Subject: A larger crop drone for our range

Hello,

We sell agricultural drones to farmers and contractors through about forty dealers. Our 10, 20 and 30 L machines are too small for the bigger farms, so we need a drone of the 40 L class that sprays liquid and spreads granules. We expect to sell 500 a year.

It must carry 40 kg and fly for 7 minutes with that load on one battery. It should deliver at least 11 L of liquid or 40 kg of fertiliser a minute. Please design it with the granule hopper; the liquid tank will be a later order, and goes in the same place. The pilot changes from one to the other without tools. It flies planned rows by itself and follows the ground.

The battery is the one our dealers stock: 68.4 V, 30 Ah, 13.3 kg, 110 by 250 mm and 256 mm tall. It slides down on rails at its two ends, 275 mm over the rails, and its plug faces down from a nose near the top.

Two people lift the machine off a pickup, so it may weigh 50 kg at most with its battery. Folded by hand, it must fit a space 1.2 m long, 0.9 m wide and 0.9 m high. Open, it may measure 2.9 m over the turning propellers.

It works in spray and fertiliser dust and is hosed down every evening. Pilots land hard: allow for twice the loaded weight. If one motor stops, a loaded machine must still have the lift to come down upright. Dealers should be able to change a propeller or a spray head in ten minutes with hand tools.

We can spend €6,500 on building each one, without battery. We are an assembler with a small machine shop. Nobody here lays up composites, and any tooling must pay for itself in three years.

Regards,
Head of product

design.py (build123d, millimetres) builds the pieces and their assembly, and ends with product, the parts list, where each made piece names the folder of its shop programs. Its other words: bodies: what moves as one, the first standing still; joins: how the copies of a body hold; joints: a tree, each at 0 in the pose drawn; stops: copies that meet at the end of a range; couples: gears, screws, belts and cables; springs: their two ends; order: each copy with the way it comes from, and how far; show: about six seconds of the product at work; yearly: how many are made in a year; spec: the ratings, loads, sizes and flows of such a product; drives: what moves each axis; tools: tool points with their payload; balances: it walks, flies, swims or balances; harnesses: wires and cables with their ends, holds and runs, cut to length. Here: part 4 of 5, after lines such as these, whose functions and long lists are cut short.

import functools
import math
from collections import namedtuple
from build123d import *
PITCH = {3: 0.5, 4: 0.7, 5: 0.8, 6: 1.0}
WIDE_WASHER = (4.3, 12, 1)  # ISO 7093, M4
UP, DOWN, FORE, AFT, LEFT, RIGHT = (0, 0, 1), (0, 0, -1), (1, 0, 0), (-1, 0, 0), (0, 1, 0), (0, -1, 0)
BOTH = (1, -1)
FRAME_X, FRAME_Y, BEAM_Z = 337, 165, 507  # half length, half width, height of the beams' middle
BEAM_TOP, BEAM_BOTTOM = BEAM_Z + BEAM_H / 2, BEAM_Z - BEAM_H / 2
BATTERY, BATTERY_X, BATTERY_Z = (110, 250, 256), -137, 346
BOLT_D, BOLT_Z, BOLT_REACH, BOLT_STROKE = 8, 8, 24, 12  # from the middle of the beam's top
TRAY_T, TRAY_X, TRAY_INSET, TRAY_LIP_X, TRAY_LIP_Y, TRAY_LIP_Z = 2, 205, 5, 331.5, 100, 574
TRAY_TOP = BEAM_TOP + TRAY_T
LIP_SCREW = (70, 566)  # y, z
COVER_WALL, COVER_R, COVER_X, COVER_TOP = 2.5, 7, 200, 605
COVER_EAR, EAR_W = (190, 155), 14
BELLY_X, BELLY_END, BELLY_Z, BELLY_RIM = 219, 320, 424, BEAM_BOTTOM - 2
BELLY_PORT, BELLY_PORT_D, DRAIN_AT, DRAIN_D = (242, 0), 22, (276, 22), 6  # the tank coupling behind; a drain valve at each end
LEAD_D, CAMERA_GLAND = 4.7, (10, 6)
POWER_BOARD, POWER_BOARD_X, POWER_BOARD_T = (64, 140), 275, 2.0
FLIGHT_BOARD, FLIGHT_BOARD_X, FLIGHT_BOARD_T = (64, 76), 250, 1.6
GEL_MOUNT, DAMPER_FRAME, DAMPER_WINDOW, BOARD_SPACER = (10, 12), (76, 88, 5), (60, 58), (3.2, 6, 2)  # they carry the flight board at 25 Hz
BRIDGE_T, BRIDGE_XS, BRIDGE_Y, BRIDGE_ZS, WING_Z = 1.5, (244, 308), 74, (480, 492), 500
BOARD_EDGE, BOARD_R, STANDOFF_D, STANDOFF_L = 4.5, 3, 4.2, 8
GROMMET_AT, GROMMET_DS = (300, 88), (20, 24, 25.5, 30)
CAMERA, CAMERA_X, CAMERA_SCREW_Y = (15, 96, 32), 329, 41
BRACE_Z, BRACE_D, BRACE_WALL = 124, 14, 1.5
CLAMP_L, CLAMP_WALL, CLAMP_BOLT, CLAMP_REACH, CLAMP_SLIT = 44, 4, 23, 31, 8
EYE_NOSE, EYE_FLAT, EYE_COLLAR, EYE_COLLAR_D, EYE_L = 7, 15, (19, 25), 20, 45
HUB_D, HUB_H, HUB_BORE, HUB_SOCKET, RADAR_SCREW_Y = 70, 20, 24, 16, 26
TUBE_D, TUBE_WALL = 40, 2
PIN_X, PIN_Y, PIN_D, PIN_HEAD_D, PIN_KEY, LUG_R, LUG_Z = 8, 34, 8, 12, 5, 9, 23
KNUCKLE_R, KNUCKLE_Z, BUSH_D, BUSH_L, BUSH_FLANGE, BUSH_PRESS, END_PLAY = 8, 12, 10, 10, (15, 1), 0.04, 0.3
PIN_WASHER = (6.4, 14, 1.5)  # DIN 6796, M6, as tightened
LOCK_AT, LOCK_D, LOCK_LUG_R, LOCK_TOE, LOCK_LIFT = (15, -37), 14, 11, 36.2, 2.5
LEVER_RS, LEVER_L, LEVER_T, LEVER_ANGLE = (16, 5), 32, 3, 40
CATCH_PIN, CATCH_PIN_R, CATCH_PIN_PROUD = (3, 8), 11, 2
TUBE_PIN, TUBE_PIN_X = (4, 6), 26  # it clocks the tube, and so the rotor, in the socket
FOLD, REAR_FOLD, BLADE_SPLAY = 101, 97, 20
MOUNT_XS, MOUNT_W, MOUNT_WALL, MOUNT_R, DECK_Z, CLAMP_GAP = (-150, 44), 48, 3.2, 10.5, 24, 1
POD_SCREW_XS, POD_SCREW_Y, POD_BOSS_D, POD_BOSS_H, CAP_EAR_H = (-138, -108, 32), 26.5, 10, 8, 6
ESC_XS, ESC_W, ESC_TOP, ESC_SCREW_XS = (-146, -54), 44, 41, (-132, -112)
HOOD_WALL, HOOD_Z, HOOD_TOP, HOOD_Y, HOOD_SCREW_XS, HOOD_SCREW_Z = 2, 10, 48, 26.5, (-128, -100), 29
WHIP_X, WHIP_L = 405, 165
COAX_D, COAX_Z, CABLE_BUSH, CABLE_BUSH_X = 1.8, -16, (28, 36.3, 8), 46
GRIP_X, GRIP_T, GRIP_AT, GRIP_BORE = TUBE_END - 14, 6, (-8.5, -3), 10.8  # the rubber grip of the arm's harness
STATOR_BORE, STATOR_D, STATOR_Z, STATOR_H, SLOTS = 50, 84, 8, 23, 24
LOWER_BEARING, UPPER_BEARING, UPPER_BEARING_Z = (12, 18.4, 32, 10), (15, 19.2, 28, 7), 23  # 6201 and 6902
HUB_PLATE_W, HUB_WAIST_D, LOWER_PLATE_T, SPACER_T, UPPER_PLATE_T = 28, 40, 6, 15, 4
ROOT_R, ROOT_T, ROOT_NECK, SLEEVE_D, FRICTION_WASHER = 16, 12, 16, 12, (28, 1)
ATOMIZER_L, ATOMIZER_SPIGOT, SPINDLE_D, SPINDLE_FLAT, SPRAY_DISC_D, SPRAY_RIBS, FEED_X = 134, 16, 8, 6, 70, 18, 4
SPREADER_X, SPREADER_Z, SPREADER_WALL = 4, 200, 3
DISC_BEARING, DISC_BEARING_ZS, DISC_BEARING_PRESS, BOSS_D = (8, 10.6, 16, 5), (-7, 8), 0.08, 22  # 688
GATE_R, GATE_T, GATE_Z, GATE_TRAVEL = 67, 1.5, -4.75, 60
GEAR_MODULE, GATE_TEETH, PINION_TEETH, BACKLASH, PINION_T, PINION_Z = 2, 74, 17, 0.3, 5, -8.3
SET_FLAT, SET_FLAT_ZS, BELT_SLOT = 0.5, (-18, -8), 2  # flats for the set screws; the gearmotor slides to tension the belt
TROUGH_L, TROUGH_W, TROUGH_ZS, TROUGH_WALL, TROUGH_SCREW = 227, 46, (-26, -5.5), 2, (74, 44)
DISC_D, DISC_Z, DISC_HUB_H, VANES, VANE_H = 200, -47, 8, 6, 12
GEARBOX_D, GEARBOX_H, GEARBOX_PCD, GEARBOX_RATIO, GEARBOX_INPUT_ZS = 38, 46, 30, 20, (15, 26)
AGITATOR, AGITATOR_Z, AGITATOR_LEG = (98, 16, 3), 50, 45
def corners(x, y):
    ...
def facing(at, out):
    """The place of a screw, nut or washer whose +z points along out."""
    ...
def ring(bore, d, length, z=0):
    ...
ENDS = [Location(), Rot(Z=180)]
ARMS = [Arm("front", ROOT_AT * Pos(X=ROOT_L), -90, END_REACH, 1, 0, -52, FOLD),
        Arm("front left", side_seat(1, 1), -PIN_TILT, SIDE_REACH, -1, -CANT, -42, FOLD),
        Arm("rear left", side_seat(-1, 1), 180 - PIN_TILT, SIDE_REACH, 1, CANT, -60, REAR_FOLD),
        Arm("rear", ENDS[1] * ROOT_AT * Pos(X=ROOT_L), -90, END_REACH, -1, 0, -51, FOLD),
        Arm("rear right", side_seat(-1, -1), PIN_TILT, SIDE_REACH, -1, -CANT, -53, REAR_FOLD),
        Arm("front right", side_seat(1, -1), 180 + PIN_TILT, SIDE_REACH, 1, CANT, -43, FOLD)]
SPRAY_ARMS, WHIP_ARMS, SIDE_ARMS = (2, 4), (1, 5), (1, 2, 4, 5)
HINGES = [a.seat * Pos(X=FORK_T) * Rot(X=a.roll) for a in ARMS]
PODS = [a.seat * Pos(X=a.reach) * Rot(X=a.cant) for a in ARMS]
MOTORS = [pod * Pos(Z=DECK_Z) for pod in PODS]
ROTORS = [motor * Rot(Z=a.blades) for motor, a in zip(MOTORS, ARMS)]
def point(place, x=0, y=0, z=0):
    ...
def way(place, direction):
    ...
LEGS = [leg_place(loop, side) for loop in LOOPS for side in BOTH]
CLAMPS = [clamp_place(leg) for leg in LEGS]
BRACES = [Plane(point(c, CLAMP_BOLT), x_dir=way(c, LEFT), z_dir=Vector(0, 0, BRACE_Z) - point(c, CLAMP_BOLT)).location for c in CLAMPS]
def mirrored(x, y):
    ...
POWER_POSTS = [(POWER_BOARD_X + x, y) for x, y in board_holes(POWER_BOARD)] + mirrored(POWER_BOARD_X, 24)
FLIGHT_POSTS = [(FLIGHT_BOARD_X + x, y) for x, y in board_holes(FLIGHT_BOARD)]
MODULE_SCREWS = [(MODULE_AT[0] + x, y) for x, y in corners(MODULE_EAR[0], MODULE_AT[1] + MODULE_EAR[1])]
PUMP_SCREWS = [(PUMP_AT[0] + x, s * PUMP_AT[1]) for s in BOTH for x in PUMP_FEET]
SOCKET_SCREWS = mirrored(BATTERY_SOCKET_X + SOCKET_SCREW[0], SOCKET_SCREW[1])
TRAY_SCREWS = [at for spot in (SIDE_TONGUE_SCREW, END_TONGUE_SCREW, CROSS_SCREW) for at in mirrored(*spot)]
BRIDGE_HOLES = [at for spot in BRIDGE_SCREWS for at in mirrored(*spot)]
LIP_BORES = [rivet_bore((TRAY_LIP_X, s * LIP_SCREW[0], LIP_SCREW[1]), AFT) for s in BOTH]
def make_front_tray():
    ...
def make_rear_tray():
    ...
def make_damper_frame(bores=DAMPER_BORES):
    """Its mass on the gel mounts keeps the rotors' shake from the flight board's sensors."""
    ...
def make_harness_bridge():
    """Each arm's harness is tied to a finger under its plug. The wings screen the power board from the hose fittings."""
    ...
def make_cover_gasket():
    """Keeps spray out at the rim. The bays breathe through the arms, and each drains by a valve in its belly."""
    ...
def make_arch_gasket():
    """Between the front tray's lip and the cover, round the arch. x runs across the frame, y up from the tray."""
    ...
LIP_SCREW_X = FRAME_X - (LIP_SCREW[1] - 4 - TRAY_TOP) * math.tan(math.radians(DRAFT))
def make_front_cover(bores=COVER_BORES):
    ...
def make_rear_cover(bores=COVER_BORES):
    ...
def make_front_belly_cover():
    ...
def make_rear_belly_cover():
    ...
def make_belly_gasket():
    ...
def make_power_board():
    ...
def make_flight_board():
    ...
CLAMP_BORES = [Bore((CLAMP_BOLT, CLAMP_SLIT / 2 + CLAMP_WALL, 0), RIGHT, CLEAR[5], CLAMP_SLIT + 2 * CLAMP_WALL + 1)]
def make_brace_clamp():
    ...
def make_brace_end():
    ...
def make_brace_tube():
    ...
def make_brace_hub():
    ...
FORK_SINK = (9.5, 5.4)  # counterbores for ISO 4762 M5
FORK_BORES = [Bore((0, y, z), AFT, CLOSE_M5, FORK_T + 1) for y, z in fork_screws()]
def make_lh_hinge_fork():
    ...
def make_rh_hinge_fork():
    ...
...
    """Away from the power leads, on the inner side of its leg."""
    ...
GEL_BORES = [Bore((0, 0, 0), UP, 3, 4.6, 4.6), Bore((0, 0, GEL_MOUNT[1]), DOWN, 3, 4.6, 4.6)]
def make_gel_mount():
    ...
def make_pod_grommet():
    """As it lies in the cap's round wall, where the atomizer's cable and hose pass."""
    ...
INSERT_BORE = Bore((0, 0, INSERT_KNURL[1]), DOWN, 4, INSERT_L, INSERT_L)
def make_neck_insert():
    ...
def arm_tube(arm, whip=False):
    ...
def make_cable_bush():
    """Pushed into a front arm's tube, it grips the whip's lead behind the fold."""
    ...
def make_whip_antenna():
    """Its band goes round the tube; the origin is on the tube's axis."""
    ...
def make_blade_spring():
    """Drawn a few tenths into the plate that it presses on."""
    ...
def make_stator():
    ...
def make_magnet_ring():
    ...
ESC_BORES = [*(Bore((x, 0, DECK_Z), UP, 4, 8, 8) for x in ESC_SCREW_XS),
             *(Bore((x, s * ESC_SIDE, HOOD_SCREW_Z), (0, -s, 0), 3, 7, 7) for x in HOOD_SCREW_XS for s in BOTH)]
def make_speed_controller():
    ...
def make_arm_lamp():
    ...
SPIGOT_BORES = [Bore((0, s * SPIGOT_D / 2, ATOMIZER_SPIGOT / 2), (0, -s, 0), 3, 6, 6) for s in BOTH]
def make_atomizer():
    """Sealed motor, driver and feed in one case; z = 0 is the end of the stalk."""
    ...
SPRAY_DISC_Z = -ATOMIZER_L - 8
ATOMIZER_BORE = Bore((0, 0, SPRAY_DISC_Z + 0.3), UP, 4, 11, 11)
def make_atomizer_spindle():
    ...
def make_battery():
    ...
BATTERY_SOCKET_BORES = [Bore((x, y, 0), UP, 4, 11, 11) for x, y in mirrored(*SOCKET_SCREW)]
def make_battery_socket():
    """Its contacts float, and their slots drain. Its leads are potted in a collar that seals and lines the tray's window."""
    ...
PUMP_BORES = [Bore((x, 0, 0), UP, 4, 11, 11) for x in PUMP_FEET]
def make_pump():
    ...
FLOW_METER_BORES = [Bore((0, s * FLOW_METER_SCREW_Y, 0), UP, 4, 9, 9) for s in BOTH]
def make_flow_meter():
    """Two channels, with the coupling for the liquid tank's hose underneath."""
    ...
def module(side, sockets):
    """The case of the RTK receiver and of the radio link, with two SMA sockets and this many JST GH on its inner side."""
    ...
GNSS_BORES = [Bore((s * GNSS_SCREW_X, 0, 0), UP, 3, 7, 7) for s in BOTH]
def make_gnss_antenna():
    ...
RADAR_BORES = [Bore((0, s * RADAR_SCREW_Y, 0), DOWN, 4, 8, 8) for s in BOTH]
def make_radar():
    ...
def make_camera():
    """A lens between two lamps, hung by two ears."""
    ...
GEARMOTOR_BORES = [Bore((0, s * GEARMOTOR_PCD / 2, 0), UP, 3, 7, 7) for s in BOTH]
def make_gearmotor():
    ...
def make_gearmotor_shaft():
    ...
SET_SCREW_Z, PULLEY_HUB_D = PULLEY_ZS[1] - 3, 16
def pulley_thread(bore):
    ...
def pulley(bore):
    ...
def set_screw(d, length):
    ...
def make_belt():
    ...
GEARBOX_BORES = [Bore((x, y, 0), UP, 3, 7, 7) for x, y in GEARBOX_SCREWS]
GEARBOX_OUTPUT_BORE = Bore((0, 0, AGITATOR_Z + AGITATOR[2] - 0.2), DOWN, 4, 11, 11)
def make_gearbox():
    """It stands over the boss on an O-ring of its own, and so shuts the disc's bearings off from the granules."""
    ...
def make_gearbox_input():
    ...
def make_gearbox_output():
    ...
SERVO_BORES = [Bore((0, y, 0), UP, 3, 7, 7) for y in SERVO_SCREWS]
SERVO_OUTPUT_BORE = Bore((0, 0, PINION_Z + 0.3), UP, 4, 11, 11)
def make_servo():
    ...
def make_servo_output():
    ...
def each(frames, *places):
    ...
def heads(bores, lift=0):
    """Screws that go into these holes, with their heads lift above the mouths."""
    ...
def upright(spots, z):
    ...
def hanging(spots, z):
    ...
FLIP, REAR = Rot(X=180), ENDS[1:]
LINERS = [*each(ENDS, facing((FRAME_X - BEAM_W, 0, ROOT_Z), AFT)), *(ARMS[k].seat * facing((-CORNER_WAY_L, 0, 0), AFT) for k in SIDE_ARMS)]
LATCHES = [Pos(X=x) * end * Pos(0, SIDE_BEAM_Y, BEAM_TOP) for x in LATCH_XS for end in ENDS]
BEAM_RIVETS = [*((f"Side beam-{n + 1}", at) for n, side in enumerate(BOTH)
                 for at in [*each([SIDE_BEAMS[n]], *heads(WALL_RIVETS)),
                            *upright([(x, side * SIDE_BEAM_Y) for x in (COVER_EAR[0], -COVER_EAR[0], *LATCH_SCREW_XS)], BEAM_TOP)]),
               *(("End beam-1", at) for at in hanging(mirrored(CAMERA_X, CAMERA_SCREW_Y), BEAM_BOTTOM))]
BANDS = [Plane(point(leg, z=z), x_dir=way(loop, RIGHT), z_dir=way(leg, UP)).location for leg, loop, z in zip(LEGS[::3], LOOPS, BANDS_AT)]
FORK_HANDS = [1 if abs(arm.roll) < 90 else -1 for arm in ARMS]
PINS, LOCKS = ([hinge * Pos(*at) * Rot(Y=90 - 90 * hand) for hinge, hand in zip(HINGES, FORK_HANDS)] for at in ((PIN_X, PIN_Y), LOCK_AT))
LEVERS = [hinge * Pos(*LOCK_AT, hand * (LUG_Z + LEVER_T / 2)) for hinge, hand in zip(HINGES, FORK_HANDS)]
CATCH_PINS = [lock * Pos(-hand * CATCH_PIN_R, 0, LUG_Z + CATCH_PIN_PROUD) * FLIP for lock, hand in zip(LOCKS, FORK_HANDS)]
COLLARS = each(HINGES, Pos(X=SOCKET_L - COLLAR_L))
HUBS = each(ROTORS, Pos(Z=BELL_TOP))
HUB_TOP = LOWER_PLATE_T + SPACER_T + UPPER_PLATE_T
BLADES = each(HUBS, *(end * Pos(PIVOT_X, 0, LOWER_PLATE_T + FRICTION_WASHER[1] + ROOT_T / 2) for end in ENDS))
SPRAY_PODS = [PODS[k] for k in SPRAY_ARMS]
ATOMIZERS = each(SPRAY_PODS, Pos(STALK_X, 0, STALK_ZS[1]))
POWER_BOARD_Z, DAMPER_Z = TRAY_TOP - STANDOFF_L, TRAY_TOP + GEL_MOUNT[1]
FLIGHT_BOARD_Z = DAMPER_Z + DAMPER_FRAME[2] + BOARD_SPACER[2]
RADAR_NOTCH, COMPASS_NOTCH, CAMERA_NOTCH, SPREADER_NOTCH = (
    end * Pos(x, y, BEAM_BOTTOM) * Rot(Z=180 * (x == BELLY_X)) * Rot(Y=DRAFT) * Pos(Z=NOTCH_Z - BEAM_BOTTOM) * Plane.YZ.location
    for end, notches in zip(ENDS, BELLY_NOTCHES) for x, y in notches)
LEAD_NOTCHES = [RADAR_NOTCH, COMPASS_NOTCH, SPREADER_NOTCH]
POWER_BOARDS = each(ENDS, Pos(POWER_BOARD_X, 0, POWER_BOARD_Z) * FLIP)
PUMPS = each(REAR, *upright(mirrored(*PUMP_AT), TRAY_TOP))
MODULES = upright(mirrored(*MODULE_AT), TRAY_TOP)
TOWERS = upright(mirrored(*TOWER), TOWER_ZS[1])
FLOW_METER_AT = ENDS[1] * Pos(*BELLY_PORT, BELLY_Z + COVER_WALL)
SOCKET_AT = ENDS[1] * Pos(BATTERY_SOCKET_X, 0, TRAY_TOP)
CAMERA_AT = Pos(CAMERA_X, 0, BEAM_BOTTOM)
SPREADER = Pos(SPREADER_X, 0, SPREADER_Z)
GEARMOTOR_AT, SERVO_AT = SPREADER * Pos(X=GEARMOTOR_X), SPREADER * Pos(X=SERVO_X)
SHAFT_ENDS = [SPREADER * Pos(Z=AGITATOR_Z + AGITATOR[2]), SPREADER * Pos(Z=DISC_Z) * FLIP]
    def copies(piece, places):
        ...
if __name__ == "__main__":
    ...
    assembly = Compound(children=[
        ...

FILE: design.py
        *copies(make_brace_clamp(), CLAMPS),  # Brace clamp
        *copies(button_screw(5, 25), each(CLAMPS, *heads(CLAMP_BORES))),  # Brace bolt
        *copies(lock_nut(5), each(CLAMPS, facing((CLAMP_BOLT, -CLAMP_SLIT / 2 - CLAMP_WALL, 0), RIGHT))),  # Brace nut
        *copies(make_brace_end(), BRACES),  # Brace end
        *copies(make_brace_tube(), each(BRACES, Pos(Z=EYE_COLLAR[1]))),  # Brace tube
        Location((0, 0, BRACE_Z)) * make_brace_hub(),  # Brace hub-1
        Location((0, 0, BRACE_Z - HUB_H / 2)) * make_radar(),  # Radar-1
        *copies(cap_screw(4, 25), upright(mirrored(0, RADAR_SCREW_Y), BRACE_Z + HUB_H / 2)),  # Radar screw
        BANDS[0] * make_leg_clip(),  # Leg clip-1
        BANDS[1] * make_compass(),  # Compass-1

        *copies(make_lh_hinge_fork(), [at for at, hand in zip(HINGES, FORK_HANDS) if hand > 0]),  # Hinge fork LH
        *copies(make_rh_hinge_fork(), [at for at, hand in zip(HINGES, FORK_HANDS) if hand < 0]),  # Hinge fork RH
        *copies(cap_screw(5, 16), each(HINGES, *heads(FORK_BORES, -FORK_SINK[1]))),  # Fork screw
        *copies(make_arm_socket(), HINGES),  # Arm socket
        *copies(make_hinge_bush(), each(PINS, Pos(Z=KNUCKLE_Z), FLIP * Pos(Z=KNUCKLE_Z))),  # Hinge bush
        *copies(make_hinge_pin(), PINS),  # Hinge pin
        *copies(ring(*PIN_WASHER), each(PINS, FLIP * Pos(Z=LUG_Z))),  # Pin spring washer
        *copies(lock_nut(6), each(PINS, FLIP * Pos(Z=LUG_Z + PIN_WASHER[2]))),  # Pin nut
        *copies(make_lock_shaft(), LOCKS),  # Lock shaft
        *copies(make_lock_spring(), each(LOCKS, Pos(Z=LOCK_BUTTON_Z))),  # Lock spring
        *copies(make_lock_lever(), LEVERS),  # Lock lever
        *copies(ring(*WIDE_WASHER), each(LOCKS, Pos(Z=LUG_Z + LEVER_T))),  # Lever washer
        *copies(button_screw(4, 8), each(LOCKS, Pos(Z=LUG_Z + LEVER_T + WIDE_WASHER[2]))),  # Lever screw
        *copies(spring_pin(*CATCH_PIN), CATCH_PINS),  # Catch pin
        *copies(spring_pin(*TUBE_PIN), each(HINGES, facing(SOCKET_BORES[1].at, RIGHT))),  # Tube pin
        *copies(make_arm_collar(), COLLARS),  # Arm collar
        *copies(cap_screw(5, 20), each(COLLARS, *heads(COLLAR_BORES[:1]))),  # Collar screw
        *copies(arm_tube(ARMS[0]), [ARMS[k].seat for k in (0, 3)]),  # End arm tube
        ARMS[1].seat * arm_tube(ARMS[1], whip=True),  # Front left arm tube-1
        ARMS[5].seat * arm_tube(ARMS[5], whip=True),  # Front right arm tube-1
        ARMS[2].seat * arm_tube(ARMS[2]),  # Rear left arm tube-1
        ARMS[4].seat * arm_tube(ARMS[4]),  # Rear right arm tube-1
        *copies(make_harness_grip(), each(PODS, Plane.YZ.offset(GRIP_X).location)),  # Harness grip
        *copies(make_whip_antenna(), [ARMS[k].seat * Pos(X=WHIP_X) for k in WHIP_ARMS]),  # Whip antenna
        *copies(make_cable_bush(), [ARMS[k].seat * Pos(X=CABLE_BUSH_X) for k in WHIP_ARMS]),  # Cable bush

        *copies(make_motor_mount(), PODS),  # Motor mount
        *copies(make_mount_cap(), PODS),  # Mount cap
        *copies(make_pod_grommet(), SPRAY_PODS),  # Pod grommet
        *copies(cap_screw(4, 14), each(PODS, *hanging(POD_SCREWS, -CLAMP_GAP / 2 - CAP_EAR_H))),  # Pod screw
        *copies(make_speed_controller(), PODS),  # Speed controller
        *copies(countersunk_screw(4, 10), each(PODS, *hanging([(x, 0) for x in ESC_SCREW_XS], TUBE_D / 2 + 0.22))),  # Controller screw
        *copies(make_controller_hood(), PODS),  # Controller hood
        *copies(button_screw(3, 8), each(PODS, *heads(HOOD_BORES, HOOD_SCREW_Y - HOOD_Y))),  # Hood screw
        *copies(make_arm_lamp(), each(PODS, Pos(X=MOUNT_XS[1]))),  # Arm lamp
        *copies(make_motor_base(), MOTORS),  # Motor base
        *copies(cap_screw(4, 12), each(PODS, *hanging(MOTOR_SCREWS, TUBE_D / 2))),  # Motor screw
        *copies(make_stator(), each(MOTORS, Pos(Z=STATOR_Z))),  # Motor stator
        *copies(make_magnet_ring(), ROTORS),  # Motor rotor
        *copies(make_motor_bell(), ROTORS),  # Motor bell
        *copies(make_motor_shaft(), ROTORS),  # Motor shaft
        *copies(outer_ring(UPPER_BEARING), each(MOTORS, Pos(Z=UPPER_BEARING_Z))),  # Upper bearing outer ring
        *copies(inner_ring(UPPER_BEARING), each(MOTORS, Pos(Z=UPPER_BEARING_Z))),  # Upper bearing inner ring
        *copies(outer_ring(LOWER_BEARING), MOTORS),  # Lower bearing outer ring
        *copies(inner_ring(LOWER_BEARING), MOTORS),  # Lower bearing inner ring
        *copies(ring(6.4, 18, 1.6), each(MOTORS, FLIP)),  # Shaft washer
        *copies(button_screw(6, 12), each(MOTORS, FLIP * Pos(Z=1.6))),  # Shaft screw

        *copies(make_lower_hub_plate(), HUBS),  # Lower hub plate
        *copies(make_hub_spacer(), each(HUBS, Pos(Z=LOWER_PLATE_T))),  # Hub spacer
        *copies(make_upper_hub_plate(), each(HUBS, Pos(Z=LOWER_PLATE_T + SPACER_T))),  # Upper hub plate
        *copies(cap_screw(4, 35), each(HUBS, *upright(PROP_SCREWS, HUB_TOP))),  # Hub screw
        *copies(make_ccw_blade(), [at for n, at in enumerate(BLADES) if ARMS[n // 2].hand > 0]),  # Propeller blade CCW
        *copies(make_cw_blade(), [at for n, at in enumerate(BLADES) if ARMS[n // 2].hand < 0]),  # Propeller blade CW
        *copies(ring(6.1, SLEEVE_D, SPACER_T), each(HUBS, *upright(PIVOTS, LOWER_PLATE_T))),  # Pivot sleeve
        *copies(ring(SLEEVE_D + 0.2, *FRICTION_WASHER), each(BLADES, FLIP * Pos(Z=ROOT_T / 2), Pos(Z=ROOT_T / 2))),  # Friction washer
        *copies(make_blade_spring(), each(BLADES, Pos(Z=ROOT_T / 2 + FRICTION_WASHER[1]))),  # Blade spring washer
        *copies(button_screw(6, 25), each(HUBS, *upright(PIVOTS, HUB_TOP))),  # Pivot screw

        *copies(make_nozzle_carrier(), SPRAY_PODS),  # Nozzle carrier
        *copies(make_stalk_foot(), SPRAY_PODS),  # Stalk foot
        *copies(button_screw(3, 10), each(SPRAY_PODS, *hanging(POSTS, CARRIER_FLOOR))),  # Carrier screw
        *copies(make_nozzle_stalk(), ATOMIZERS),  # Nozzle stalk
        *copies(make_atomizer(), ATOMIZERS),  # Atomizer motor
        *copies(button_screw(3, 6), each(ATOMIZERS, *heads(STALK_BORES))),  # Stalk screw
        *copies(make_atomizer_spindle(), ATOMIZERS),  # Atomizer spindle
        *copies(make_spray_disc(), each(ATOMIZERS, Pos(Z=SPRAY_DISC_Z))),  # Spray disc
        *copies(ring(*WIDE_WASHER), each(ATOMIZERS, Pos(Z=SPRAY_DISC_Z) * FLIP)),  # Spray disc washer
        *copies(button_screw(4, 10), each(ATOMIZERS, Pos(Z=SPRAY_DISC_Z - WIDE_WASHER[2]) * FLIP)),  # Spray disc screw

        Location() * make_front_tray(),  # Front tray-1
        ENDS[1] * make_rear_tray(),  # Rear tray-1
        *copies(make_rivet_nut(), each(ENDS, *heads(LIP_BORES))),  # Tray rivet nut
        *copies(button_screw(4, 12), each(ENDS, *upright(TRAY_SCREWS, TRAY_TOP))),  # Tray screw
        *copies(ring(3, STANDOFF_D, STANDOFF_L), each(ENDS, *hanging(POWER_POSTS, TRAY_TOP))),  # Standoff
        *copies(make_power_board(), POWER_BOARDS),  # Power board
        *copies(button_screw(3, 8), each(ENDS, *hanging(POWER_POSTS, POWER_BOARD_Z - POWER_BOARD_T))),  # Board screw
        *copies(make_harness_bridge(), ENDS),  # Harness bridge
        *copies(button_screw(3, 10), each(ENDS, *upright(BRIDGE_HOLES, TRAY_TOP))),  # Bridge screw
        *copies(lock_nut(3), each(ENDS, *hanging(BRIDGE_HOLES, BEAM_TOP - BRIDGE_T))),  # Bridge nut
        *copies(make_gel_mount(), upright(FLIGHT_POSTS, TRAY_TOP)),  # Gel mount
        *copies(button_screw(3, 6), hanging(FLIGHT_POSTS, BEAM_TOP)),  # Gel mount screw
        Location((FLIGHT_BOARD_X, 0, DAMPER_Z)) * make_damper_frame(),  # Damper frame-1
        *copies(ring(*BOARD_SPACER), hanging(FLIGHT_POSTS, FLIGHT_BOARD_Z)),  # Board spacer
        Location((FLIGHT_BOARD_X, 0, FLIGHT_BOARD_Z)) * make_flight_board(),  # Flight board-1
        *copies(button_screw(3, 12), upright(FLIGHT_POSTS, FLIGHT_BOARD_Z + FLIGHT_BOARD_T)),  # Flight board screw
        MODULES[0] * module(1, 1),  # RTK receiver-1
        MODULES[1] * module(-1, 2),  # Radio link-1
        *copies(button_screw(3, 10), upright(MODULE_SCREWS, TRAY_TOP + 3)),  # Module screw
        *copies(lock_nut(3), hanging(MODULE_SCREWS, BEAM_TOP)),  # Module nut
        *copies(make_grommet(), upright(mirrored(*GROMMET_AT), BEAM_TOP)),  # Grommet
        SOCKET_AT * make_battery_socket(),  # Battery socket-1
        *copies(make_pump(), PUMPS),  # Pump
        *copies(button_screw(4, 10), each(REAR, *hanging(PUMP_SCREWS + SOCKET_SCREWS, BEAM_TOP))),  # Equipment screw
        FLOW_METER_AT * make_flow_meter(),  # Flow meter-1
        *copies(button_screw(4, 10), each([FLOW_METER_AT], *heads(FLOW_METER_BORES, COVER_WALL))),  # Flow meter screw
        CAMERA_AT * make_camera(),  # Camera-1
        *copies(button_screw(4, 12), each([CAMERA_AT], *hanging(mirrored(0, CAMERA_SCREW_Y), -3))),  # Camera screw
        *copies(make_cover_gasket(), ENDS),  # Cover gasket
        Plane((TRAY_LIP_X, 0, TRAY_TOP), x_dir=LEFT, z_dir=FORE).location * make_arch_gasket(),  # Arch gasket-1
        Location() * make_front_cover(),  # Front cover-1
        ENDS[1] * make_rear_cover(),  # Rear cover-1
        *copies(button_screw(4, 12), each(ENDS, *upright(mirrored(*COVER_EAR), TRAY_TOP + COVER_WALL),
                                        *(facing((LIP_SCREW_X, s * LIP_SCREW[0], LIP_SCREW[1]), FORE) for s in BOTH))),  # Cover screw
        *copies(make_gnss_antenna(), TOWERS),  # GNSS antenna
        *copies(button_screw(3, 8), each(TOWERS, *heads(GNSS_BORES, COVER_WALL))),  # Antenna screw
        *copies(make_belly_gasket(), ENDS),  # Belly gasket
        Location() * make_front_belly_cover(),  # Front belly cover-1
        ENDS[1] * make_rear_belly_cover(),  # Rear belly cover-1
        *copies(notch_grommet(LEAD_D), LEAD_NOTCHES),  # Lead grommet
        CAMERA_NOTCH * notch_grommet(CAMERA_GLAND[0]),  # Camera grommet-1
        *copies(make_drain_valve(), each(ENDS, Pos(*DRAIN_AT, BELLY_Z))),  # Drain valve
        *copies(button_screw(4, 12), each(ENDS, *hanging(TRAY_SCREWS[2:], BELLY_RIM - COVER_WALL))),  # Belly screw
        Location((BATTERY_X, 0, BATTERY_Z)) * make_battery(),  # Battery-1

        Location() * make_hopper(),  # Hopper-1
        Location() * make_hopper_lid(),  # Hopper lid-1
        Location() * make_lid_gasket(),  # Lid gasket-1
        SPREADER * make_spreader_housing(),  # Spreader housing-1
        *copies(make_neck_insert(), each([SPREADER], *NECK_INSERTS)),  # Neck insert
        *copies(button_screw(4, 10), each([SPREADER], *NECK_SCREWS)),  # Neck screw
        *copies(outer_ring(DISC_BEARING), [SPREADER * Pos(Z=z) for z in DISC_BEARING_ZS]),  # Disc bearing outer ring
        *copies(inner_ring(DISC_BEARING), [SPREADER * Pos(Z=z) for z in DISC_BEARING_ZS]),  # Disc bearing inner ring
        SPREADER * make_spreader_shaft(),  # Spreader shaft-1
        SPREADER * make_gearbox(),  # Gearbox-1
        SPREADER * make_gearbox_input(),  # Gearbox input-1
        SPREADER * make_gearbox_output(),  # Gearbox output-1
        *copies(countersunk_screw(3, 8), each([SPREADER], *hanging(GEARBOX_SCREWS, 0.09 - SPREADER_WALL))),  # Gearbox screw
        SPREADER * Pos(Z=AGITATOR_Z) * make_agitator(),  # Agitator-1
        SPREADER * Pos(Z=DISC_Z) * make_spreader_disc(),  # Spreader disc-1
        *copies(ring(*WIDE_WASHER), SHAFT_ENDS),  # Disc washer
        *copies(button_screw(4, 10), each(SHAFT_ENDS, Pos(Z=WIDE_WASHER[2]))),  # Disc screw
        GEARMOTOR_AT * make_gearmotor(),  # Gearmotor-1
        GEARMOTOR_AT * make_gearmotor_shaft(),  # Gearmotor shaft-1
        GEARMOTOR_AT * pulley(6),  # Motor pulley-1
        SPREADER * pulley(SPINDLE_D),  # Disc pulley-1
        *copies(set_screw(3, 4), [at * facing((0, d / 2 - SET_FLAT + 4, SET_SCREW_Z), LEFT) for at, d in ((GEARMOTOR_AT, 6), (SPREADER, SPINDLE_D))]),  # Set screw
        SPREADER * make_belt(),  # Belt-1
        SPREADER * Pos(Z=GATE_Z) * make_metering_gate(),  # Metering gate-1
        SERVO_AT * make_servo(),  # Gate servo-1
        SERVO_AT * make_servo_output(),  # Servo output-1
        SERVO_AT * Pos(Z=PINION_Z) * make_gate_pinion(),  # Gate pinion-1
        SERVO_AT * Pos(Z=PINION_Z) * FLIP * ring(*WIDE_WASHER),  # Pinion washer-1
        SERVO_AT * Pos(Z=PINION_Z - WIDE_WASHER[2]) * FLIP * button_screw(4, 8),  # Pinion screw-1
        *copies(button_screw(3, 8), each([GEARMOTOR_AT], *heads(GEARMOTOR_BORES, SPREADER_WALL))
                + each([SERVO_AT], *heads(SERVO_BORES, SPREADER_WALL))),  # Drive screw
        SPREADER * make_belt_shield(),  # Belt shield-1
        SPREADER * make_belt_cover(),  # Belt cover-1
        *copies(button_screw(3, 12), each([SPREADER], *hanging(corners(*TROUGH_SCREW), TROUGH_ZS[1] - TROUGH_WALL))),  # Belt cover screw
        *copies(lock_nut(3), each([SPREADER], *upright(corners(*TROUGH_SCREW), 0))),  # Belt cover nut
    ])


# ======== What the pieces are, how they hold together, and how they move

ALU, PROFILE, SHEET, STAINLESS, NYLON = "aluminium 6061-T6", "aluminium 6063-T6", "aluminium 5052-H32", "stainless steel 304", "PA6-GF30"
ANODISED, COATED, DARK, TEAL = "#2e2f33 anodised aluminium", "#2b2b2e paint", "#2a2b2e plastic", "#0f7f78 plastic"
MADE = [(ALU, ANODISED, ["Side beam", "End beam", "Beam core", "Cross beam", "Corner block LH", "Corner block RH", "End root", "Brace end", "Brace tube",
                         "Brace hub", "Arm socket", "Arm collar", "Motor base", "Motor bell", "Lower hub plate", "Hub spacer", "Upper hub plate",
                         "Nozzle stalk", "Landing loop", "Leg bracket", "Leg socket", "Gate pinion", "Hinge fork LH", "Hinge fork RH", "Lock lever", "Stalk foot"]),
        (PROFILE, ANODISED, ["Battery guide", "Brace clamp"]),
        (SHEET, ANODISED, ["Front tray", "Rear tray", "Clip bar", "Harness bridge"]),
        ("aluminium A380", COATED, ["Motor mount", "Mount cap"]),
        ("stainless steel 303", "stainless steel", ["Hinge pin", "Lock shaft", "Motor shaft", "Spreader shaft"]),
        (STAINLESS, "stainless steel", ["Metering gate", "Agitator", "Belt shield", "Damper frame", "Lock spring"]),
        (NYLON, DARK, ["Controller hood", "Nozzle carrier", "Belt cover", "Spreader disc"]),
        (NYLON, "#3a3b45 plastic", ["Propeller blade CCW", "Propeller blade CW"]),
        (NYLON, "#6f7775 plastic", ["Spreader housing"]),
        ("acetal (POM)", DARK, ["Spray disc"]),
        ("ASA", "#0d5f58 plastic", ["Front cover", "Rear cover"]),
        ("ASA", DARK, ["Front belly cover", "Rear belly cover"]),
        ("HDPE", "#eef0ee plastic", ["Hopper"]),
        ("ASA", TEAL, ["Hopper lid"]),
        ("TPU", DARK, ["Arm clip"]),
        ("rubber EPDM", "black rubber", ["Tank seat", "Tank stop", "Tank pad", "Harness grip"]),
        ("foam", "black rubber", ["Cover gasket", "Arch gasket", "Belly gasket"]),
        ("FR4", "green plastic", ["Power board", "Flight board"])]
STANDARD = {"ISO4762 M4x12": ["Motor screw"], "ISO4762 M4x14": ["Pod screw"], "ISO4762 M4x25": ["Radar screw"], "ISO4762 M4x35": ["Hub screw"],
            "ISO4762 M5x16": ["Fork screw"], "ISO4762 M5x20": ["Collar screw"], "ISO10642 M3x8": ["Gearbox screw"], "ISO10642 M4x10": ["Controller screw"],
            "ISO7380 M3x6": ["Stalk screw", "Gel mount screw"], "ISO7380 M3x8": ["Hood screw", "Board screw", "Antenna screw", "Drive screw"],
            "ISO7380 M3x10": ["Carrier screw", "Module screw", "Bridge screw"], "ISO7380 M3x12": ["Belt cover screw", "Flight board screw"],
            "ISO7380 M4x8": ["Lever screw", "Pinion screw"],
            "ISO7380 M4x10": ["Corner screw", "Spray disc screw", "Disc screw", "Equipment screw", "Flow meter screw", "Neck screw", "Clip screw"],
            "ISO7380 M4x12": ["Tray screw", "Belly screw", "Guide screw", "Clip bar screw", "Cover screw", "Camera screw", "Latch screw"],
            "ISO7380 M5x25": ["Brace bolt"], "ISO7380 M5x30": ["Root screw"], "ISO7380 M5x35": ["Leg bolt", "Bracket screw"],
            "ISO7380 M6x12": ["Shaft screw"], "ISO7380 M6x25": ["Pivot screw"], "ISO4026 M3x4": ["Set screw"],
            "ISO10511 M3": ["Belt cover nut", "Module nut", "Bridge nut"], "ISO7040 M5": ["Bracket nut", "Leg nut", "Brace nut"], "ISO7040 M6": ["Pin nut"],
            "STANDOFF M3x8": ["Standoff"],
            "BEARING 6902": ["Upper bearing outer ring", "Upper bearing inner ring"], "BEARING 6201": ["Lower bearing outer ring", "Lower bearing inner ring"],
            "BEARING 688": ["Disc bearing outer ring", "Disc bearing inner ring"]}


def threads(bores):
    return [{"male": False, "d": b.d, "pitch": PITCH[b.d], "from": b.at, "to": Vector(b.at) + Vector(b.along) * b.thread} for b in bores]


def unit(name, material, finish, grams, bores=()):
    return {"bought": name, "material": material, "finish": finish, "grams": grams, **({"threads": threads(bores)} if bores else {})}


OUTRUNNER = "frameless brushless outrunner motor 8423, 24N28P, 75 rpm/V, 78 V 5 kW peak, sensorless"
ATOMIZER = "centrifugal atomizer head, brushless motor with CAN driver, sensorless, 78 V 150 W"
GEARMOTOR = "sealed brushless planetary gear motor 36 mm, 14:1, with Hall encoder and CAN driver, 78 V 200 W"
GEARBOX = f"sealed planetary gearbox 38 mm, {GEARBOX_RATIO}:1, 3 N m, with slip clutch and lip seal"
SPRING_LATCH = "spring bolt latch 8 mm, stroke 12, with flange and hold-open catch"
SERVO = "waterproof CAN servo 40 x 20, 300 degrees, with potentiometer, 12 V 1 N m"
CARBON, RUBBER = ("carbon fibre", "#26262a plastic"), ("rubber EPDM", "black rubber")
pieces = {
    **{name: {"folder": name.lower().replace(" ", "_"), "material": material, "finish": finish} for material, finish, names in MADE for name in names},
    **{name: {"bought": size} for size, names in STANDARD.items() for name in names},
    "End arm tube": unit("carbon fibre tube 40 x 36, cut to 322 and drilled", *CARBON, 120),
    **{f"{place} arm tube": unit("carbon fibre tube 40 x 36, cut to 593 and drilled", *CARBON, 220)
       for place in ("Front left", "Front right", "Rear left", "Rear right")},
    "Bracket sleeve": unit("stainless spacer 5.3 x 8 x 18", STAINLESS, "stainless steel", 4),
    **{name: unit(f"slotted spring pin ISO 8752 {d} x {length}, stainless", "stainless steel 301", "stainless steel", 0.3)
       for name, (d, length) in (("Catch pin", CATCH_PIN), ("Tube pin", TUBE_PIN))},
    **{f"{name} washer": unit("large washer ISO 7093 4.3 x 12", STAINLESS, "stainless steel", 0.8) for name in ("Lever", "Disc", "Spray disc", "Pinion")},
    **{name: unit("blind rivet nut M4, small countersunk head, knurled", STAINLESS, "stainless steel", 1.2, [RIVET_THREAD]) | {"set": True}
       for name in ("Beam rivet nut", "Tray rivet nut")},
    "Trunk grommet": unit("rubber edge grommet for a 30 x 28 window in 2 mm", *RUBBER, 1),
    "Way liner": unit("rubber sleeve grommet 23 x 25 x 20", *RUBBER, 2.5),
    "Lead grommet": unit(f"split slide-in rubber grommet for {LEAD_D} mm cable", *RUBBER, 1.2),
    "Camera grommet": unit("slide-in rubber grommet, bore 10", *RUBBER, 0.9),
    "Drain valve": unit("rubber duckbill drain valve for a 6 mm hole", *RUBBER, 0.3),
    "Lid gasket": unit("self-adhesive hollow D seal 9 x 6, sponge rubber, joined to a ring", *RUBBER, 12),
    "Latch": unit(SPRING_LATCH, ALU, ANODISED, 14),
    "Latch bolt": unit(SPRING_LATCH, STAINLESS, COATED, 18),
    "Leg clip": unit("cable clip with band for 22 mm tube", "PA6", DARK, 3),
    "Compass": unit("potted three-axis compass with CAN and band for 22 mm tube, 12 to 80 V 0.5 W", "PA6", DARK, 12),
    "Gel mount": unit("silicone gel mount 10 x 12, M3 both ends", "silicone", "grey plastic", 2, GEL_BORES),
    "Board spacer": unit("nylon spacer 3.2 x 6 x 2", "PA6", DARK, 0.05),
    "Neck insert": unit("flanged press-in threaded insert M4, stainless", "stainless steel 316", "stainless steel", 1.6, [INSERT_BORE]),
    "Hinge bush": unit("flanged bronze plain bush 8 x 10 x 10", "phosphor bronze", "bronze", 3.4),
    "Pin spring washer": unit("conical spring washer DIN 6796 M6, stainless", "stainless steel 301", "stainless steel", 1.4),
    "Motor stator": unit(OUTRUNNER, "electrical steel M270-35A", "copper", 520),
    "Motor rotor": unit(OUTRUNNER, "mild steel S235", COATED, 215),
    "Shaft washer": unit("large washer ISO 7093 6.4 x 18", STAINLESS, "stainless steel", 2.8),
    "Pivot sleeve": unit("stainless spacer 6.1 x 12 x 15", STAINLESS, "stainless steel", 10),
    "Friction washer": unit("PTFE-faced stainless thrust washer 12.2 x 28 x 1", STAINLESS, "stainless steel", 3.5),
    "Blade spring washer": unit("disc spring washer DIN 2093 C 25, stainless", "stainless steel 301", "stainless steel", 2) | {"flexible": True},
    "Speed controller": unit("potted FOC speed controller with isolated PWM input and CAN, 100 V 120 A", ALU, ANODISED, 190, ESC_BORES),
    "Arm lamp": unit("LED navigation lamp for 40 mm tube, 12 V 2 W", "PC", "#85888c plastic", 25),
    "Whip antenna": unit("whip antenna 2.4 GHz with tube band", "ASA", DARK, 22),
    "Cable bush": unit("rubber cable bush 28 x 36 x 8", *RUBBER, 4),
    "Pod grommet": unit("rubber grommet 20 x 22 x 2.5", *RUBBER, 0.8),
    "Atomizer motor": unit(ATOMIZER, ALU, ANODISED, 290, SPIGOT_BORES),
    "Atomizer spindle": unit(ATOMIZER, STAINLESS, "stainless steel", 21, [ATOMIZER_BORE]),
    "Radar": unit("terrain and obstacle radar 24 GHz with CAN, 12 to 80 V 6 W", "ASA", DARK, 320, RADAR_BORES),
    "RTK receiver": unit("dual-antenna RTK GNSS receiver, 5 V 1 W", ALU, ANODISED, 45),
    "Radio link": unit("control and video radio link 2.4 GHz, 5 V 2.5 W", ALU, ANODISED, 50),
    "GNSS antenna": unit("helical GNSS antenna", "ASA", DARK, 30, GNSS_BORES),
    "Camera": unit("FPV camera 720p with two lamps, 12 to 80 V 8 W", ALU, ANODISED, 70),
    "Grommet": unit("rubber grommet 20 x 24 x 2", *RUBBER, 2),

    "Battery": unit("lithium battery 18S 68.4 V 30 Ah, with protection board, thermistor, switch and CAN fuel gauge", "PC", "#3b3f40 plastic", 13300),
    "Battery socket": unit("floating anti-spark blade socket 100 V 500 A, with data pins", "PBT-GF30 V0", DARK, 260, BATTERY_SOCKET_BORES),
    "Pump": unit("brushless diaphragm pump 6.5 L/min with CAN driver, 78 V 60 W", NYLON, DARK, 390, PUMP_BORES),
    "Flow meter": unit("two-channel flow meter with self-sealing tank coupling, 5 V", "PP", DARK, 60, FLOW_METER_BORES),
    "Gearmotor": unit(GEARMOTOR, ALU, ANODISED, 380, GEARMOTOR_BORES),
    "Gearmotor shaft": unit(GEARMOTOR, STAINLESS, "stainless steel", 7),
    "Gearbox": unit(GEARBOX, ALU, ANODISED, 120, GEARBOX_BORES),
    "Gearbox input": unit(GEARBOX, STAINLESS, "stainless steel", 12),
    "Gearbox output": unit(GEARBOX, STAINLESS, "stainless steel", 29, [GEARBOX_OUTPUT_BORE]),
    "Gate servo": unit(SERVO, ALU, ANODISED, 70, SERVO_BORES),
    "Servo output": unit(SERVO, STAINLESS, "stainless steel", 8, [SERVO_OUTPUT_BORE]),
    "Motor pulley": unit("timing pulley 3MGT, 20 teeth, bore 6", ALU, "aluminium", 8, [pulley_thread(6)]),
    "Disc pulley": unit("timing pulley 3MGT, 20 teeth, bore 8", ALU, "aluminium", 7, [pulley_thread(SPINDLE_D)]),
    "Belt": unit("toothed belt GT3 255-3MGT-9", "rubber CR", "black rubber", 4)}
FORK_NAMES = {1: "Hinge fork LH", -1: "Hinge fork RH"}


def nth(name, k, count=1):
    """The copies of a piece that belong to arm or end k, which has count of them."""
    return [f"{name}-{k * count + n + 1}" for n in range(count)]


def one(name, k=0):
    return f"{name}-{k + 1}"


def all_of(k, *names):
    return [copy for name in names for copy in (nth(name, k) if isinstance(name, str) else nth(name[0], k, name[1]))]


def put(copies, source=None, travel=40):
    return {"put": [copies] if isinstance(copies, str) else copies, **({"from": source, "travel": travel} if source else {})}


def hinge(name, on, moves, place, **more):
    return {"name": name, "type": "hinge", "on": on, "moves": moves, "at": place.position, "axis": way(place, UP), **more}


TUBES = ["End arm tube-1", "Front left arm tube-1", "Rear left arm tube-1", "End arm tube-2", "Rear right arm tube-1", "Front right arm tube-1"]
CORNERS, BELLIES = all_of(0, ("Corner block LH", 2), ("Corner block RH", 2)), ["Front belly cover-1", "Rear belly cover-1"]
FORKS = [one(FORK_NAMES[hand], FORK_HANDS[:k].count(hand)) for k, hand in enumerate(FORK_HANDS)]
TRAYS, COVERS, MODULE_COPIES = ["Front tray-1", "Rear tray-1"], ["Front cover-1", "Rear cover-1"], ["RTK receiver-1", "Radio link-1"]
LATCH_NAMES = [f"{side} {load} latch" for load in ("battery", "hopper") for side in ("left", "right")]


def blades_of(k):
    hand = ARMS[k].hand
    return nth("Propeller blade CCW" if hand > 0 else "Propeller blade CW", sum(arm.hand == hand for arm in ARMS[:k]), 2)


def stowed(k):
    """The joint values with arm k unlocked and its blades laid back along it."""
    arm = ARMS[k]
    splay = {2: -BLADE_SPLAY, 4: BLADE_SPLAY}.get(k, 0)
    return {f"{arm.name} rotor": -90 - arm.blades + splay, f"{arm.name} blade 1 fold": -90, f"{arm.name} blade 2 fold": 90,
            f"{arm.name} lock.turn": -180 * FORK_HANDS[k]}


bodies, joints, joins, stops, springs, drives = {"frame": ["Side beam-1"]}, [], [], [], [], []
for k, arm in enumerate(ARMS):
    limb, rotor, lock = f"{arm.name} arm", f"{arm.name} rotor", f"{arm.name} lock"
    bodies[limb] = [TUBES[k], *all_of(k, "Arm socket", ("Hinge bush", 2), "Arm collar", "Collar screw", "Motor mount", "Mount cap", ("Pod screw", 6),
                                      "Speed controller", ("Controller screw", 2), "Controller hood", ("Hood screw", 4), "Arm lamp", "Motor base",
                                      ("Motor screw", 4), "Motor stator", "Upper bearing outer ring", "Lower bearing outer ring", "Tube pin", "Harness grip")]
    bodies[lock] = all_of(k, "Lock shaft", "Lock lever", "Lever washer", "Lever screw")
    bodies[rotor] = all_of(k, "Motor rotor", "Motor bell", "Motor shaft", "Upper bearing inner ring", "Lower bearing inner ring", "Shaft washer",
                           "Shaft screw", "Lower hub plate", "Hub spacer", "Upper hub plate", ("Hub screw", 4), ("Pivot sleeve", 2),
                           ("Friction washer", 4), ("Blade spring washer", 2), ("Pivot screw", 2))
    first = {2: 1, 4: 5}.get(k)  # a rear arm folds over the front arm of its side
    before = {**stowed(first), f"{ARMS[first].name} arm fold": FOLD} if first else {}
    # The lock holds an arm open. Folded, a side arm sits in its clip, and the hinge's friction keeps an end arm still.
    joints += [hinge(f"{limb} fold", "frame", limb, HINGES[k] * Pos(PIN_X, PIN_Y), range=[0, arm.fold], after={**before, **stowed(k)},
                     holds_by=all_of(k, "Lock shaft", "Arm socket")),
               {"name": lock, "type": "turn-slide", "on": "frame", "moves": lock, "at": LOCKS[k].position, "axis": way(LOCKS[k], UP),
                "range": {"slide": [0, LOCK_LIFT], "turn": sorted([0, stowed(k)[f"{lock}.turn"]])}, "after": {f"{lock}.slide": LOCK_LIFT},
                "holds_by": all_of(k, "Catch pin", "Lock lever")},
               hinge(rotor, limb, rotor, MOTORS[k])]
    stops += [{"joint": f"{limb} fold", "at": 0, "between": [one("Arm socket", k), FORKS[k]]},
              {"joint": f"{lock}.slide", "at": 0, "between": [one("Lock lever", k), FORKS[k]]},
              {"joint": f"{lock}.slide", "at": LOCK_LIFT, "between": [one("Lock shaft", k), FORKS[k]]}]
    springs.append({"copy": one("Lock spring", k), "from": ["frame", point(LOCKS[k], z=-LUG_Z)], "to": [lock, point(LOCKS[k], z=LOCK_BUTTON_Z)]})
    # It lifts 140 N at 3,100 rpm and 6.1 N m, and 256 N at 4,150 rpm and 11.6 N m
    drives.append({"joint": rotor, "by": all_of(k, "Motor stator", "Motor rotor"), "rated": 6.5, "peak": 13, "speed": 25200})
    for n, copy in enumerate(blades_of(k)):
        bodies[f"{arm.name} blade {n + 1}"] = [copy]
        joints.append(hinge(f"{arm.name} blade {n + 1} fold", rotor, f"{arm.name} blade {n + 1}", BLADES[2 * k + n], range=[-90, 90],
                            holds_by=[nth("Friction washer", 2 * k + n, 2)[1], copy]))
    joins += [[TUBES[k], one("Arm socket", k), "glue"], [*all_of(k, "Arm collar", "Arm socket"), "clamp"],
              *([copy, one("Arm socket", k), "press"] for copy in all_of(k, ("Hinge bush", 2), "Tube pin")),
              [one("Catch pin", k), FORKS[k], "press"], [one("Harness grip", k), TUBES[k], "glue"],
              [one("Mount cap", k), TUBES[k], "clamp"], [*all_of(k, "Mount cap", "Arm lamp"), "clamp"],
              [*all_of(k, "Motor stator", "Motor base"), "glue"], [*all_of(k, "Motor rotor", "Motor bell"), "glue"],
              [*all_of(k, "Motor shaft", "Motor bell"), "press"],
              *([*all_of(k, f"{level} bearing outer ring", "Motor base"), "press"] for level in ("Upper", "Lower")),
              *([*all_of(k, f"{level} bearing inner ring", "Motor shaft"), "press"] for level in ("Upper", "Lower"))]
for n, k in enumerate(SPRAY_ARMS):
    limb, atomizer = f"{ARMS[k].name} arm", f"{ARMS[k].name} atomizer"
    bodies[limb] += all_of(n, "Pod grommet", "Nozzle carrier", "Stalk foot", ("Carrier screw", 4), "Nozzle stalk", "Atomizer motor", ("Stalk screw", 2))
    bodies[atomizer] = all_of(n, "Atomizer spindle", "Spray disc", "Spray disc washer", "Spray disc screw")
    joints.append(hinge(atomizer, limb, atomizer, ATOMIZERS[n]))
    drives.append({"joint": atomizer, "by": all_of(n, "Atomizer motor", "Atomizer spindle"), "rated": 0.08, "peak": 0.2, "speed": 90000})
    joins.append([*all_of(n, "Nozzle stalk", "Stalk foot"), "glue"])
for n, k in enumerate(WHIP_ARMS):
    bodies[f"{ARMS[k].name} arm"] += all_of(n, "Whip antenna", "Cable bush")
    joins += [[one("Whip antenna", n), TUBES[k], "glue"], [one("Cable bush", n), TUBES[k], "press"]]
for n in range(4):
    joins += [[CORNERS[n], one("Side beam", n // 2), "glue"], [CORNERS[n], one("End beam", n in (1, 2)), "glue"],
              [*all_of(n, "Leg socket", "Leg bracket"), "weld"],  # TIG, all round
              [one("Brace clamp", n), one("Landing loop", n // 2), "clamp"], [*all_of(n, "Brace end", "Brace tube"), "glue"],
              [one("Brace tube", n), "Brace hub-1", "glue"]]
joins += [*([one("Standoff", n), TRAYS[n // 6], "press"] for n in range(12)),  # self-clinching, drawn without their heads
          *([one("Beam rivet nut", n), beam, "stake"] for n, (beam, at) in enumerate(BEAM_RIVETS)),
          *([one("Tray rivet nut", n), TRAYS[n // 2], "stake"] for n in range(4)),
          *([one("Tank seat", n), one("Side beam", n % 2), "glue"] for n in range(4)),
          *([*all_of(e, *pair), "glue"] for e in range(2) for pair in (("Beam core", "End beam"), ("Tank stop", "Side beam"))),
          *([pad, "Cross beam-1", "glue"] for pad in nth("Tank pad", 0, 2)),
          *([one("Way liner", n), seat, "glue"] for n, seat in enumerate(nth("End beam", 0, 2) + CORNERS)),
          *([*all_of(e, name, "Cross beam"), "glue"] for e in range(2) for name in ("Cover gasket", "Belly gasket")),  # self-adhesive, all round the bay
          ["Arch gasket-1", TRAYS[0], "glue"], ["Leg clip-1", "Landing loop-1", "clamp"], ["Compass-1", "Landing loop-2", "clamp"],
          ["Lid gasket-1", "Hopper lid-1", "glue"], ["Hopper lid-1", "Hopper-1", "snap"], *([insert, "Hopper-1", "press"] for insert in nth("Neck insert", 0, 4)),
          *([one("Disc bearing outer ring", n), "Spreader housing-1", "press"] for n in range(2)),
          *([one("Disc bearing inner ring", n), "Spreader shaft-1", "press"] for n in range(2))]  # a push fit between collar and pulley

bodies["battery"] = ["Battery-1"]
bodies["hopper"] = all_of(0, "Hopper", "Hopper lid", "Lid gasket", "Spreader housing", ("Neck insert", 4), ("Neck screw", 4), ("Disc bearing outer ring", 2),
                          "Gearmotor", "Gate servo", ("Drive screw", 4), "Gearbox", ("Gearbox screw", 4), "Belt", "Belt shield", "Belt cover",
                          ("Belt cover screw", 4), ("Belt cover nut", 4))
bodies["spreader motor"] = ["Gearmotor shaft-1", "Motor pulley-1", "Set screw-1"]
bodies["spreader disc"] = [*all_of(0, "Spreader shaft", "Spreader disc", "Gearbox input", ("Disc bearing inner ring", 2), "Disc pulley"),
                           *all_of(1, "Disc washer", "Disc screw", "Set screw")]
bodies["agitator"] = all_of(0, "Gearbox output", "Agitator", "Disc washer", "Disc screw")
bodies["gate"] = ["Metering gate-1"]
bodies["gate servo"] = all_of(0, "Servo output", "Gate pinion", "Pinion washer", "Pinion screw")
SERVO_TRAVEL = -GATE_TRAVEL * GATE_TEETH / PINION_TEETH
for n, name in enumerate(LATCH_NAMES):
    bodies[name] = nth("Latch bolt", n)
    joints.append({"name": name, "type": "slide", "on": "frame", "moves": name, "at": point(LATCHES[n], z=BOLT_Z), "axis": way(LATCHES[n], LEFT),
                   "range": [0, BOLT_STROKE], "holds_by": all_of(n, "Latch", "Latch bolt")})
# The spreader's lead is unplugged, with the battery out, before the hopper is lifted.
joints += [{"name": "battery", "type": "slide", "on": "frame", "moves": "battery", "at": (BATTERY_X, 0, BEAM_Z), "axis": UP, "range": [0, 420], "comes_out": True,
            "after": dict.fromkeys(LATCH_NAMES[:2], BOLT_STROKE), "holds_by": ["Latch bolt-1", "Battery-1"]},
           {"name": "hopper", "type": "slide", "on": "frame", "moves": "hopper", "at": SPREADER.position, "axis": UP, "range": [0, 480], "comes_out": True,
            "after": {**dict.fromkeys(LATCH_NAMES, BOLT_STROKE), "battery": 420}, "holds_by": ["Latch bolt-3", "Hopper-1"]},
           hinge("spreader motor", "hopper", "spreader motor", GEARMOTOR_AT), hinge("spreader disc", "hopper", "spreader disc", SPREADER),
           hinge("agitator", "hopper", "agitator", SPREADER),
           hinge("gate servo", "hopper", "gate servo", SERVO_AT, range=[SERVO_TRAVEL, 0]), hinge("gate", "hopper", "gate", SPREADER, range=[0, GATE_TRAVEL])]
stops += [{"joint": "battery", "at": 0, "between": ["Battery-1", "Battery guide-1"]}, {"joint": "hopper", "at": 0, "between": ["Hopper-1", "Tank seat-1"]}]
# Throwing 0.75 kg/s at 1,200 rpm takes 0.9 N m, and stirring 0.1. The drive's current thus tells the flow, and an empty hopper.
drives += [{"joint": "spreader motor", "by": ["Gearmotor-1", "Gearmotor shaft-1"], "rated": 1.2, "peak": 2.2, "speed": 7200},
           {"joint": "gate servo", "by": ["Gate servo-1", "Servo output-1"], "rated": 0.6, "peak": 1, "speed": 300}]
couples = [{"follows": "spreader disc", "drive": "spreader motor", "between": ["Disc pulley-1", "Motor pulley-1"], "belt": "Belt-1"},
           {"follows": "agitator", "drive": "spreader disc", "ratio": 1 / GEARBOX_RATIO, "between": ["Gearbox output-1", "Gearbox input-1"], "unit": True},
           {"follows": "gate", "drive": "gate servo", "ratio": -PINION_TEETH / GATE_TEETH, "between": ["Metering gate-1", "Gate pinion-1"]}]


# ======== Order of assembly. Screws without a lock nut have thread lock, or a nylon patch where they pass through ASA.

def group(name, *steps):
    return {"group": name, "steps": list(steps)}


def frame_steps():
    steps = []
    for e, (end, left, right) in enumerate(zip(ENDS, (0, 1), (3, 2))):
        steps.append(group(f"bulkhead {e + 1}", put(one("End beam", e)), put(one("Beam core", e), LEFT, 180), put(CORNERS[left], LEFT), put(CORNERS[right], RIGHT),
                           put(one("End root", e), way(end, FORE)), put(nth("Root screw", e, 4), way(end, AFT))))
    return [*steps, put("@bulkhead 1"), put(nth("Side beam", 0, 2), AFT), put("@bulkhead 2", AFT), put(nth("Corner screw", 0, 4), DOWN),
            put(nth("Cross beam", 0, 2), UP, 60), *(put(one("Beam rivet nut", n), way(at, UP), 15) for n, (beam, at) in enumerate(BEAM_RIVETS)),
            *(put(nth("Trunk grommet", e, 2), way(end, RIGHT), 10) for e, end in enumerate(ENDS)),
            *(put(one("Way liner", n), way(at, UP), 25) for n, at in enumerate(LINERS)),
            *(put(nth("Bracket sleeve", e, 4), way(end, LEFT)) for e, end in enumerate(ENDS))]


def gear_steps():
    up_leg = lambda n: way(LEGS[n], DOWN)
    cross = [step for n, brace in enumerate(BRACES) for step in (put(one("Brace tube", n), way(brace, DOWN)), put(one("Brace end", n), way(brace, DOWN)))]
    steps = [group("brace cross", put("Brace hub-1"), *cross, put("Radar-1", DOWN), put(nth("Radar screw", 0, 2), UP)),
             group("right loop", put("Landing loop-2"), put("Brace clamp-3", up_leg(2), 420)),
             *(group(f"leg bracket {n + 1}", put(one("Leg bracket", n)), put(one("Leg socket", n), DOWN)) for n in range(4))]
    gear = [put("Landing loop-1"), put("Brace clamp-1", up_leg(0), 420), put("@brace cross", way(CLAMPS[0], FORE), 60), put("Brace clamp-2", up_leg(1), 420),
            put("@right loop", way(CLAMPS[2], AFT), 60), put("Brace clamp-4", up_leg(3), 420),
            put("Leg clip-1", up_leg(0), 420), put("Compass-1", up_leg(3), 420)]
    for n, (leg, clamp) in enumerate(zip(LEGS, CLAMPS)):
        gear += [put(one("Brace bolt", n), way(clamp, LEFT)), put(one("Brace nut", n), way(clamp, RIGHT)), put(f"@leg bracket {n + 1}", up_leg(n), 60),
                 put(one("Leg bolt", n), way(leg, FORE)), put(one("Leg nut", n), way(leg, AFT))]
    steps += [group("landing gear", *gear), put("@landing gear", DOWN, 70)]
    for e, end in enumerate(ENDS):
        out, inward = way(end, LEFT), way(end, RIGHT)
        steps += [put(nth("Bracket screw", e, 8), out, 45), put(nth("Bracket nut", e, 4), inward), put(one("Battery guide", e), inward),
                  put(nth("Guide screw", e, 2), inward), put(one("Clip bar", e), out), put(nth("Clip bar screw", e, 2), out),
                  put(nth("Arm clip", e, 2), out), put(nth("Clip screw", e, 2), out, 70)]
    return [*steps, put(all_of(0, ("Tank seat", 4), ("Tank stop", 2), ("Tank pad", 2)), UP, 50),
            *(put(all_of(n, "Latch", "Latch bolt"), way(at, LEFT)) for n, at in enumerate(LATCHES)), put(nth("Latch screw", 0, 8), UP)]


def tray_steps():
    power = lambda e: [put(one("Power board", e), DOWN), put(nth("Board screw", e, 6), DOWN), put(one("Harness bridge", e), DOWN),
                       put(nth("Bridge screw", e, 4), UP), put(nth("Bridge nut", e, 4), DOWN)]
    return [group("front tray", put(TRAYS[0]), put(nth("Standoff", 0, 6), UP), put(all_of(0, ("Gel mount", 4), ("Grommet", 2)), UP),
                  put(nth("Gel mount screw", 0, 4), DOWN), put(nth("Tray rivet nut", 0, 2), FORE), *power(0), put("Damper frame-1", UP),
                  put(nth("Board spacer", 0, 4), UP), put(["RTK receiver-1", "Radio link-1", "Flight board-1"], UP),
                  put(all_of(0, ("Module screw", 4), ("Flight board screw", 4)), UP), put(nth("Module nut", 0, 4), DOWN)),
            group("rear tray", put(TRAYS[1]), put(nth("Standoff", 1, 6), UP), put(nth("Tray rivet nut", 1, 2), AFT), *power(1),
                  put(["Battery socket-1", *nth("Pump", 0, 2)], UP), put(nth("Equipment screw", 0, 6), DOWN)),
            put("@front tray", UP), put("@rear tray", UP), put(nth("Tray screw", 0, 12), UP), put(nth("Belly gasket", 0, 2), DOWN, 20),
            put("Camera-1", DOWN), put(nth("Camera screw", 0, 2), DOWN), put("Camera grommet-1", AFT, 10)]


def arm_steps(k):
    name, out, pin = ARMS[k].name, way(HINGES[k], FORE), way(PINS[k], UP)
    up, down, left = (way(PODS[k], d) for d in (UP, DOWN, LEFT))
    hood_screws, bushes = nth("Hood screw", k, 4), nth("Hinge bush", k, 2)
    aerial = [step for n, whip_arm in enumerate(WHIP_ARMS) if whip_arm == k for step in (put(one("Whip antenna", n), out, 240), put(one("Cable bush", n), -out))]
    return [group(f"{name} socket", put(one("Arm socket", k)), put(bushes[0], pin), put(bushes[1], -pin)),
            group(f"{name} bell", put(one("Motor bell", k)), put(one("Motor shaft", k), up, 50),
                  put(all_of(k, "Upper bearing outer ring", "Upper bearing inner ring"), down), put(one("Motor rotor", k), down, 50)),
            group(f"{name} motor", put(one("Motor base", k)), put(one("Motor stator", k), up), put(f"@{name} bell", up, 50),
                  put(all_of(k, "Lower bearing outer ring", "Lower bearing inner ring"), down), put(one("Shaft washer", k), down), put(one("Shaft screw", k), down)),
            group(f"{name} pod", put(one("Motor mount", k)), put(f"@{name} motor", up), put(nth("Motor screw", k, 4), down),
                  put(one("Speed controller", k), up), put(nth("Controller screw", k, 2), down), put(one("Controller hood", k), up, 60),
                  put(hood_screws[::2], left), put(hood_screws[1::2], -left)),
            group(f"{name} fork", put(FORKS[k]), put(one("Catch pin", k), pin, 15)),
            group(f"{name} lock", put(one("Lock shaft", k)), put(one("Lock spring", k), pin, 70)),
            put(f"@{name} fork", out), put(nth("Fork screw", k, 4), out), put(f"@{name} socket", out), put(one("Hinge pin", k), pin, 60),
            put(one("Pin spring washer", k), -pin, 15), put(one("Pin nut", k), -pin, 15), put(f"@{name} lock", -pin, 55),
            *(put(one(piece, k), pin, 15) for piece in ("Lock lever", "Lever washer", "Lever screw")), put(one("Arm collar", k), out),
            group(f"{name} tube", put(TUBES[k]), put(one("Harness grip", k), out), *aerial), put(f"@{name} tube", out, 80),
            put(one("Tube pin", k), way(HINGES[k], LEFT), 15), put(one("Collar screw", k), way(HINGES[k], UP)),
            put(f"@{name} pod", up), put(one("Arm lamp", k), out)]


def closing_steps(k):
    name, up, down = ARMS[k].name, way(PODS[k], UP), way(PODS[k], DOWN)
    washers = nth("Friction washer", k, 4)
    steps = [put(f"@{name} cap" if k in SPRAY_ARMS else one("Mount cap", k), down), put(nth("Pod screw", k, 6), down)]
    if k in SPRAY_ARMS:
        n = SPRAY_ARMS.index(k)
        steps.insert(0, group(f"{name} cap", put(one("Mount cap", k)), put(one("Pod grommet", n), down, 10)))
        steps += [group(f"{name} nozzle", put(one("Stalk foot", n)), put(one("Nozzle stalk", n), down), put(one("Nozzle carrier", n), down, 160),
                        put(all_of(n, "Atomizer motor", "Atomizer spindle"), down),
                        *(put(screw, way(PODS[k], (0, s, 0)), 15) for screw, s in zip(nth("Stalk screw", n, 2), BOTH)),
                        *(put(one(piece, n), down) for piece in ("Spray disc", "Spray disc washer", "Spray disc screw"))),
                  put(f"@{name} nozzle", down), put(nth("Carrier screw", n, 4), down)]
    return [*steps, group(f"{name} propeller", put(one("Lower hub plate", k)), put(all_of(k, "Hub spacer", ("Pivot sleeve", 2)), up), put(washers[::2], up),
                          put(blades_of(k), up), put(washers[1::2], up), put(nth("Blade spring washer", k, 2), up),
                          put(one("Upper hub plate", k), up), put(nth("Pivot screw", k, 2), up))]


def cover_steps():
    steps = [group("front cover", put(COVERS[0]), put(nth("GNSS antenna", 0, 2), UP), put(nth("Antenna screw", 0, 4), DOWN, 110)),
             group("front belly", put(BELLIES[0]), put("Drain valve-1", DOWN, 10), put(nth("Lead grommet", 0, 2), UP)),
             group("rear belly", put(BELLIES[1]), put("Drain valve-2", DOWN, 10), put("Lead grommet-3", UP), put("Flow meter-1", UP, 90),
                   put(nth("Flow meter screw", 0, 2), DOWN)),
             put("@front belly", DOWN), put("@rear belly", DOWN), put(nth("Belly screw", 0, 8), DOWN),
             put(nth("Cover gasket", 0, 2), UP, 70), put("Arch gasket-1", UP),
             put("@front cover", UP, 70), put(COVERS[1], UP, 70)]
    for e, end in enumerate(ENDS):
        steps += [put(nth("Cover screw", 2 * e, 2), UP), put(nth("Cover screw", 2 * e + 1, 2), way(end, FORE))]
    return steps
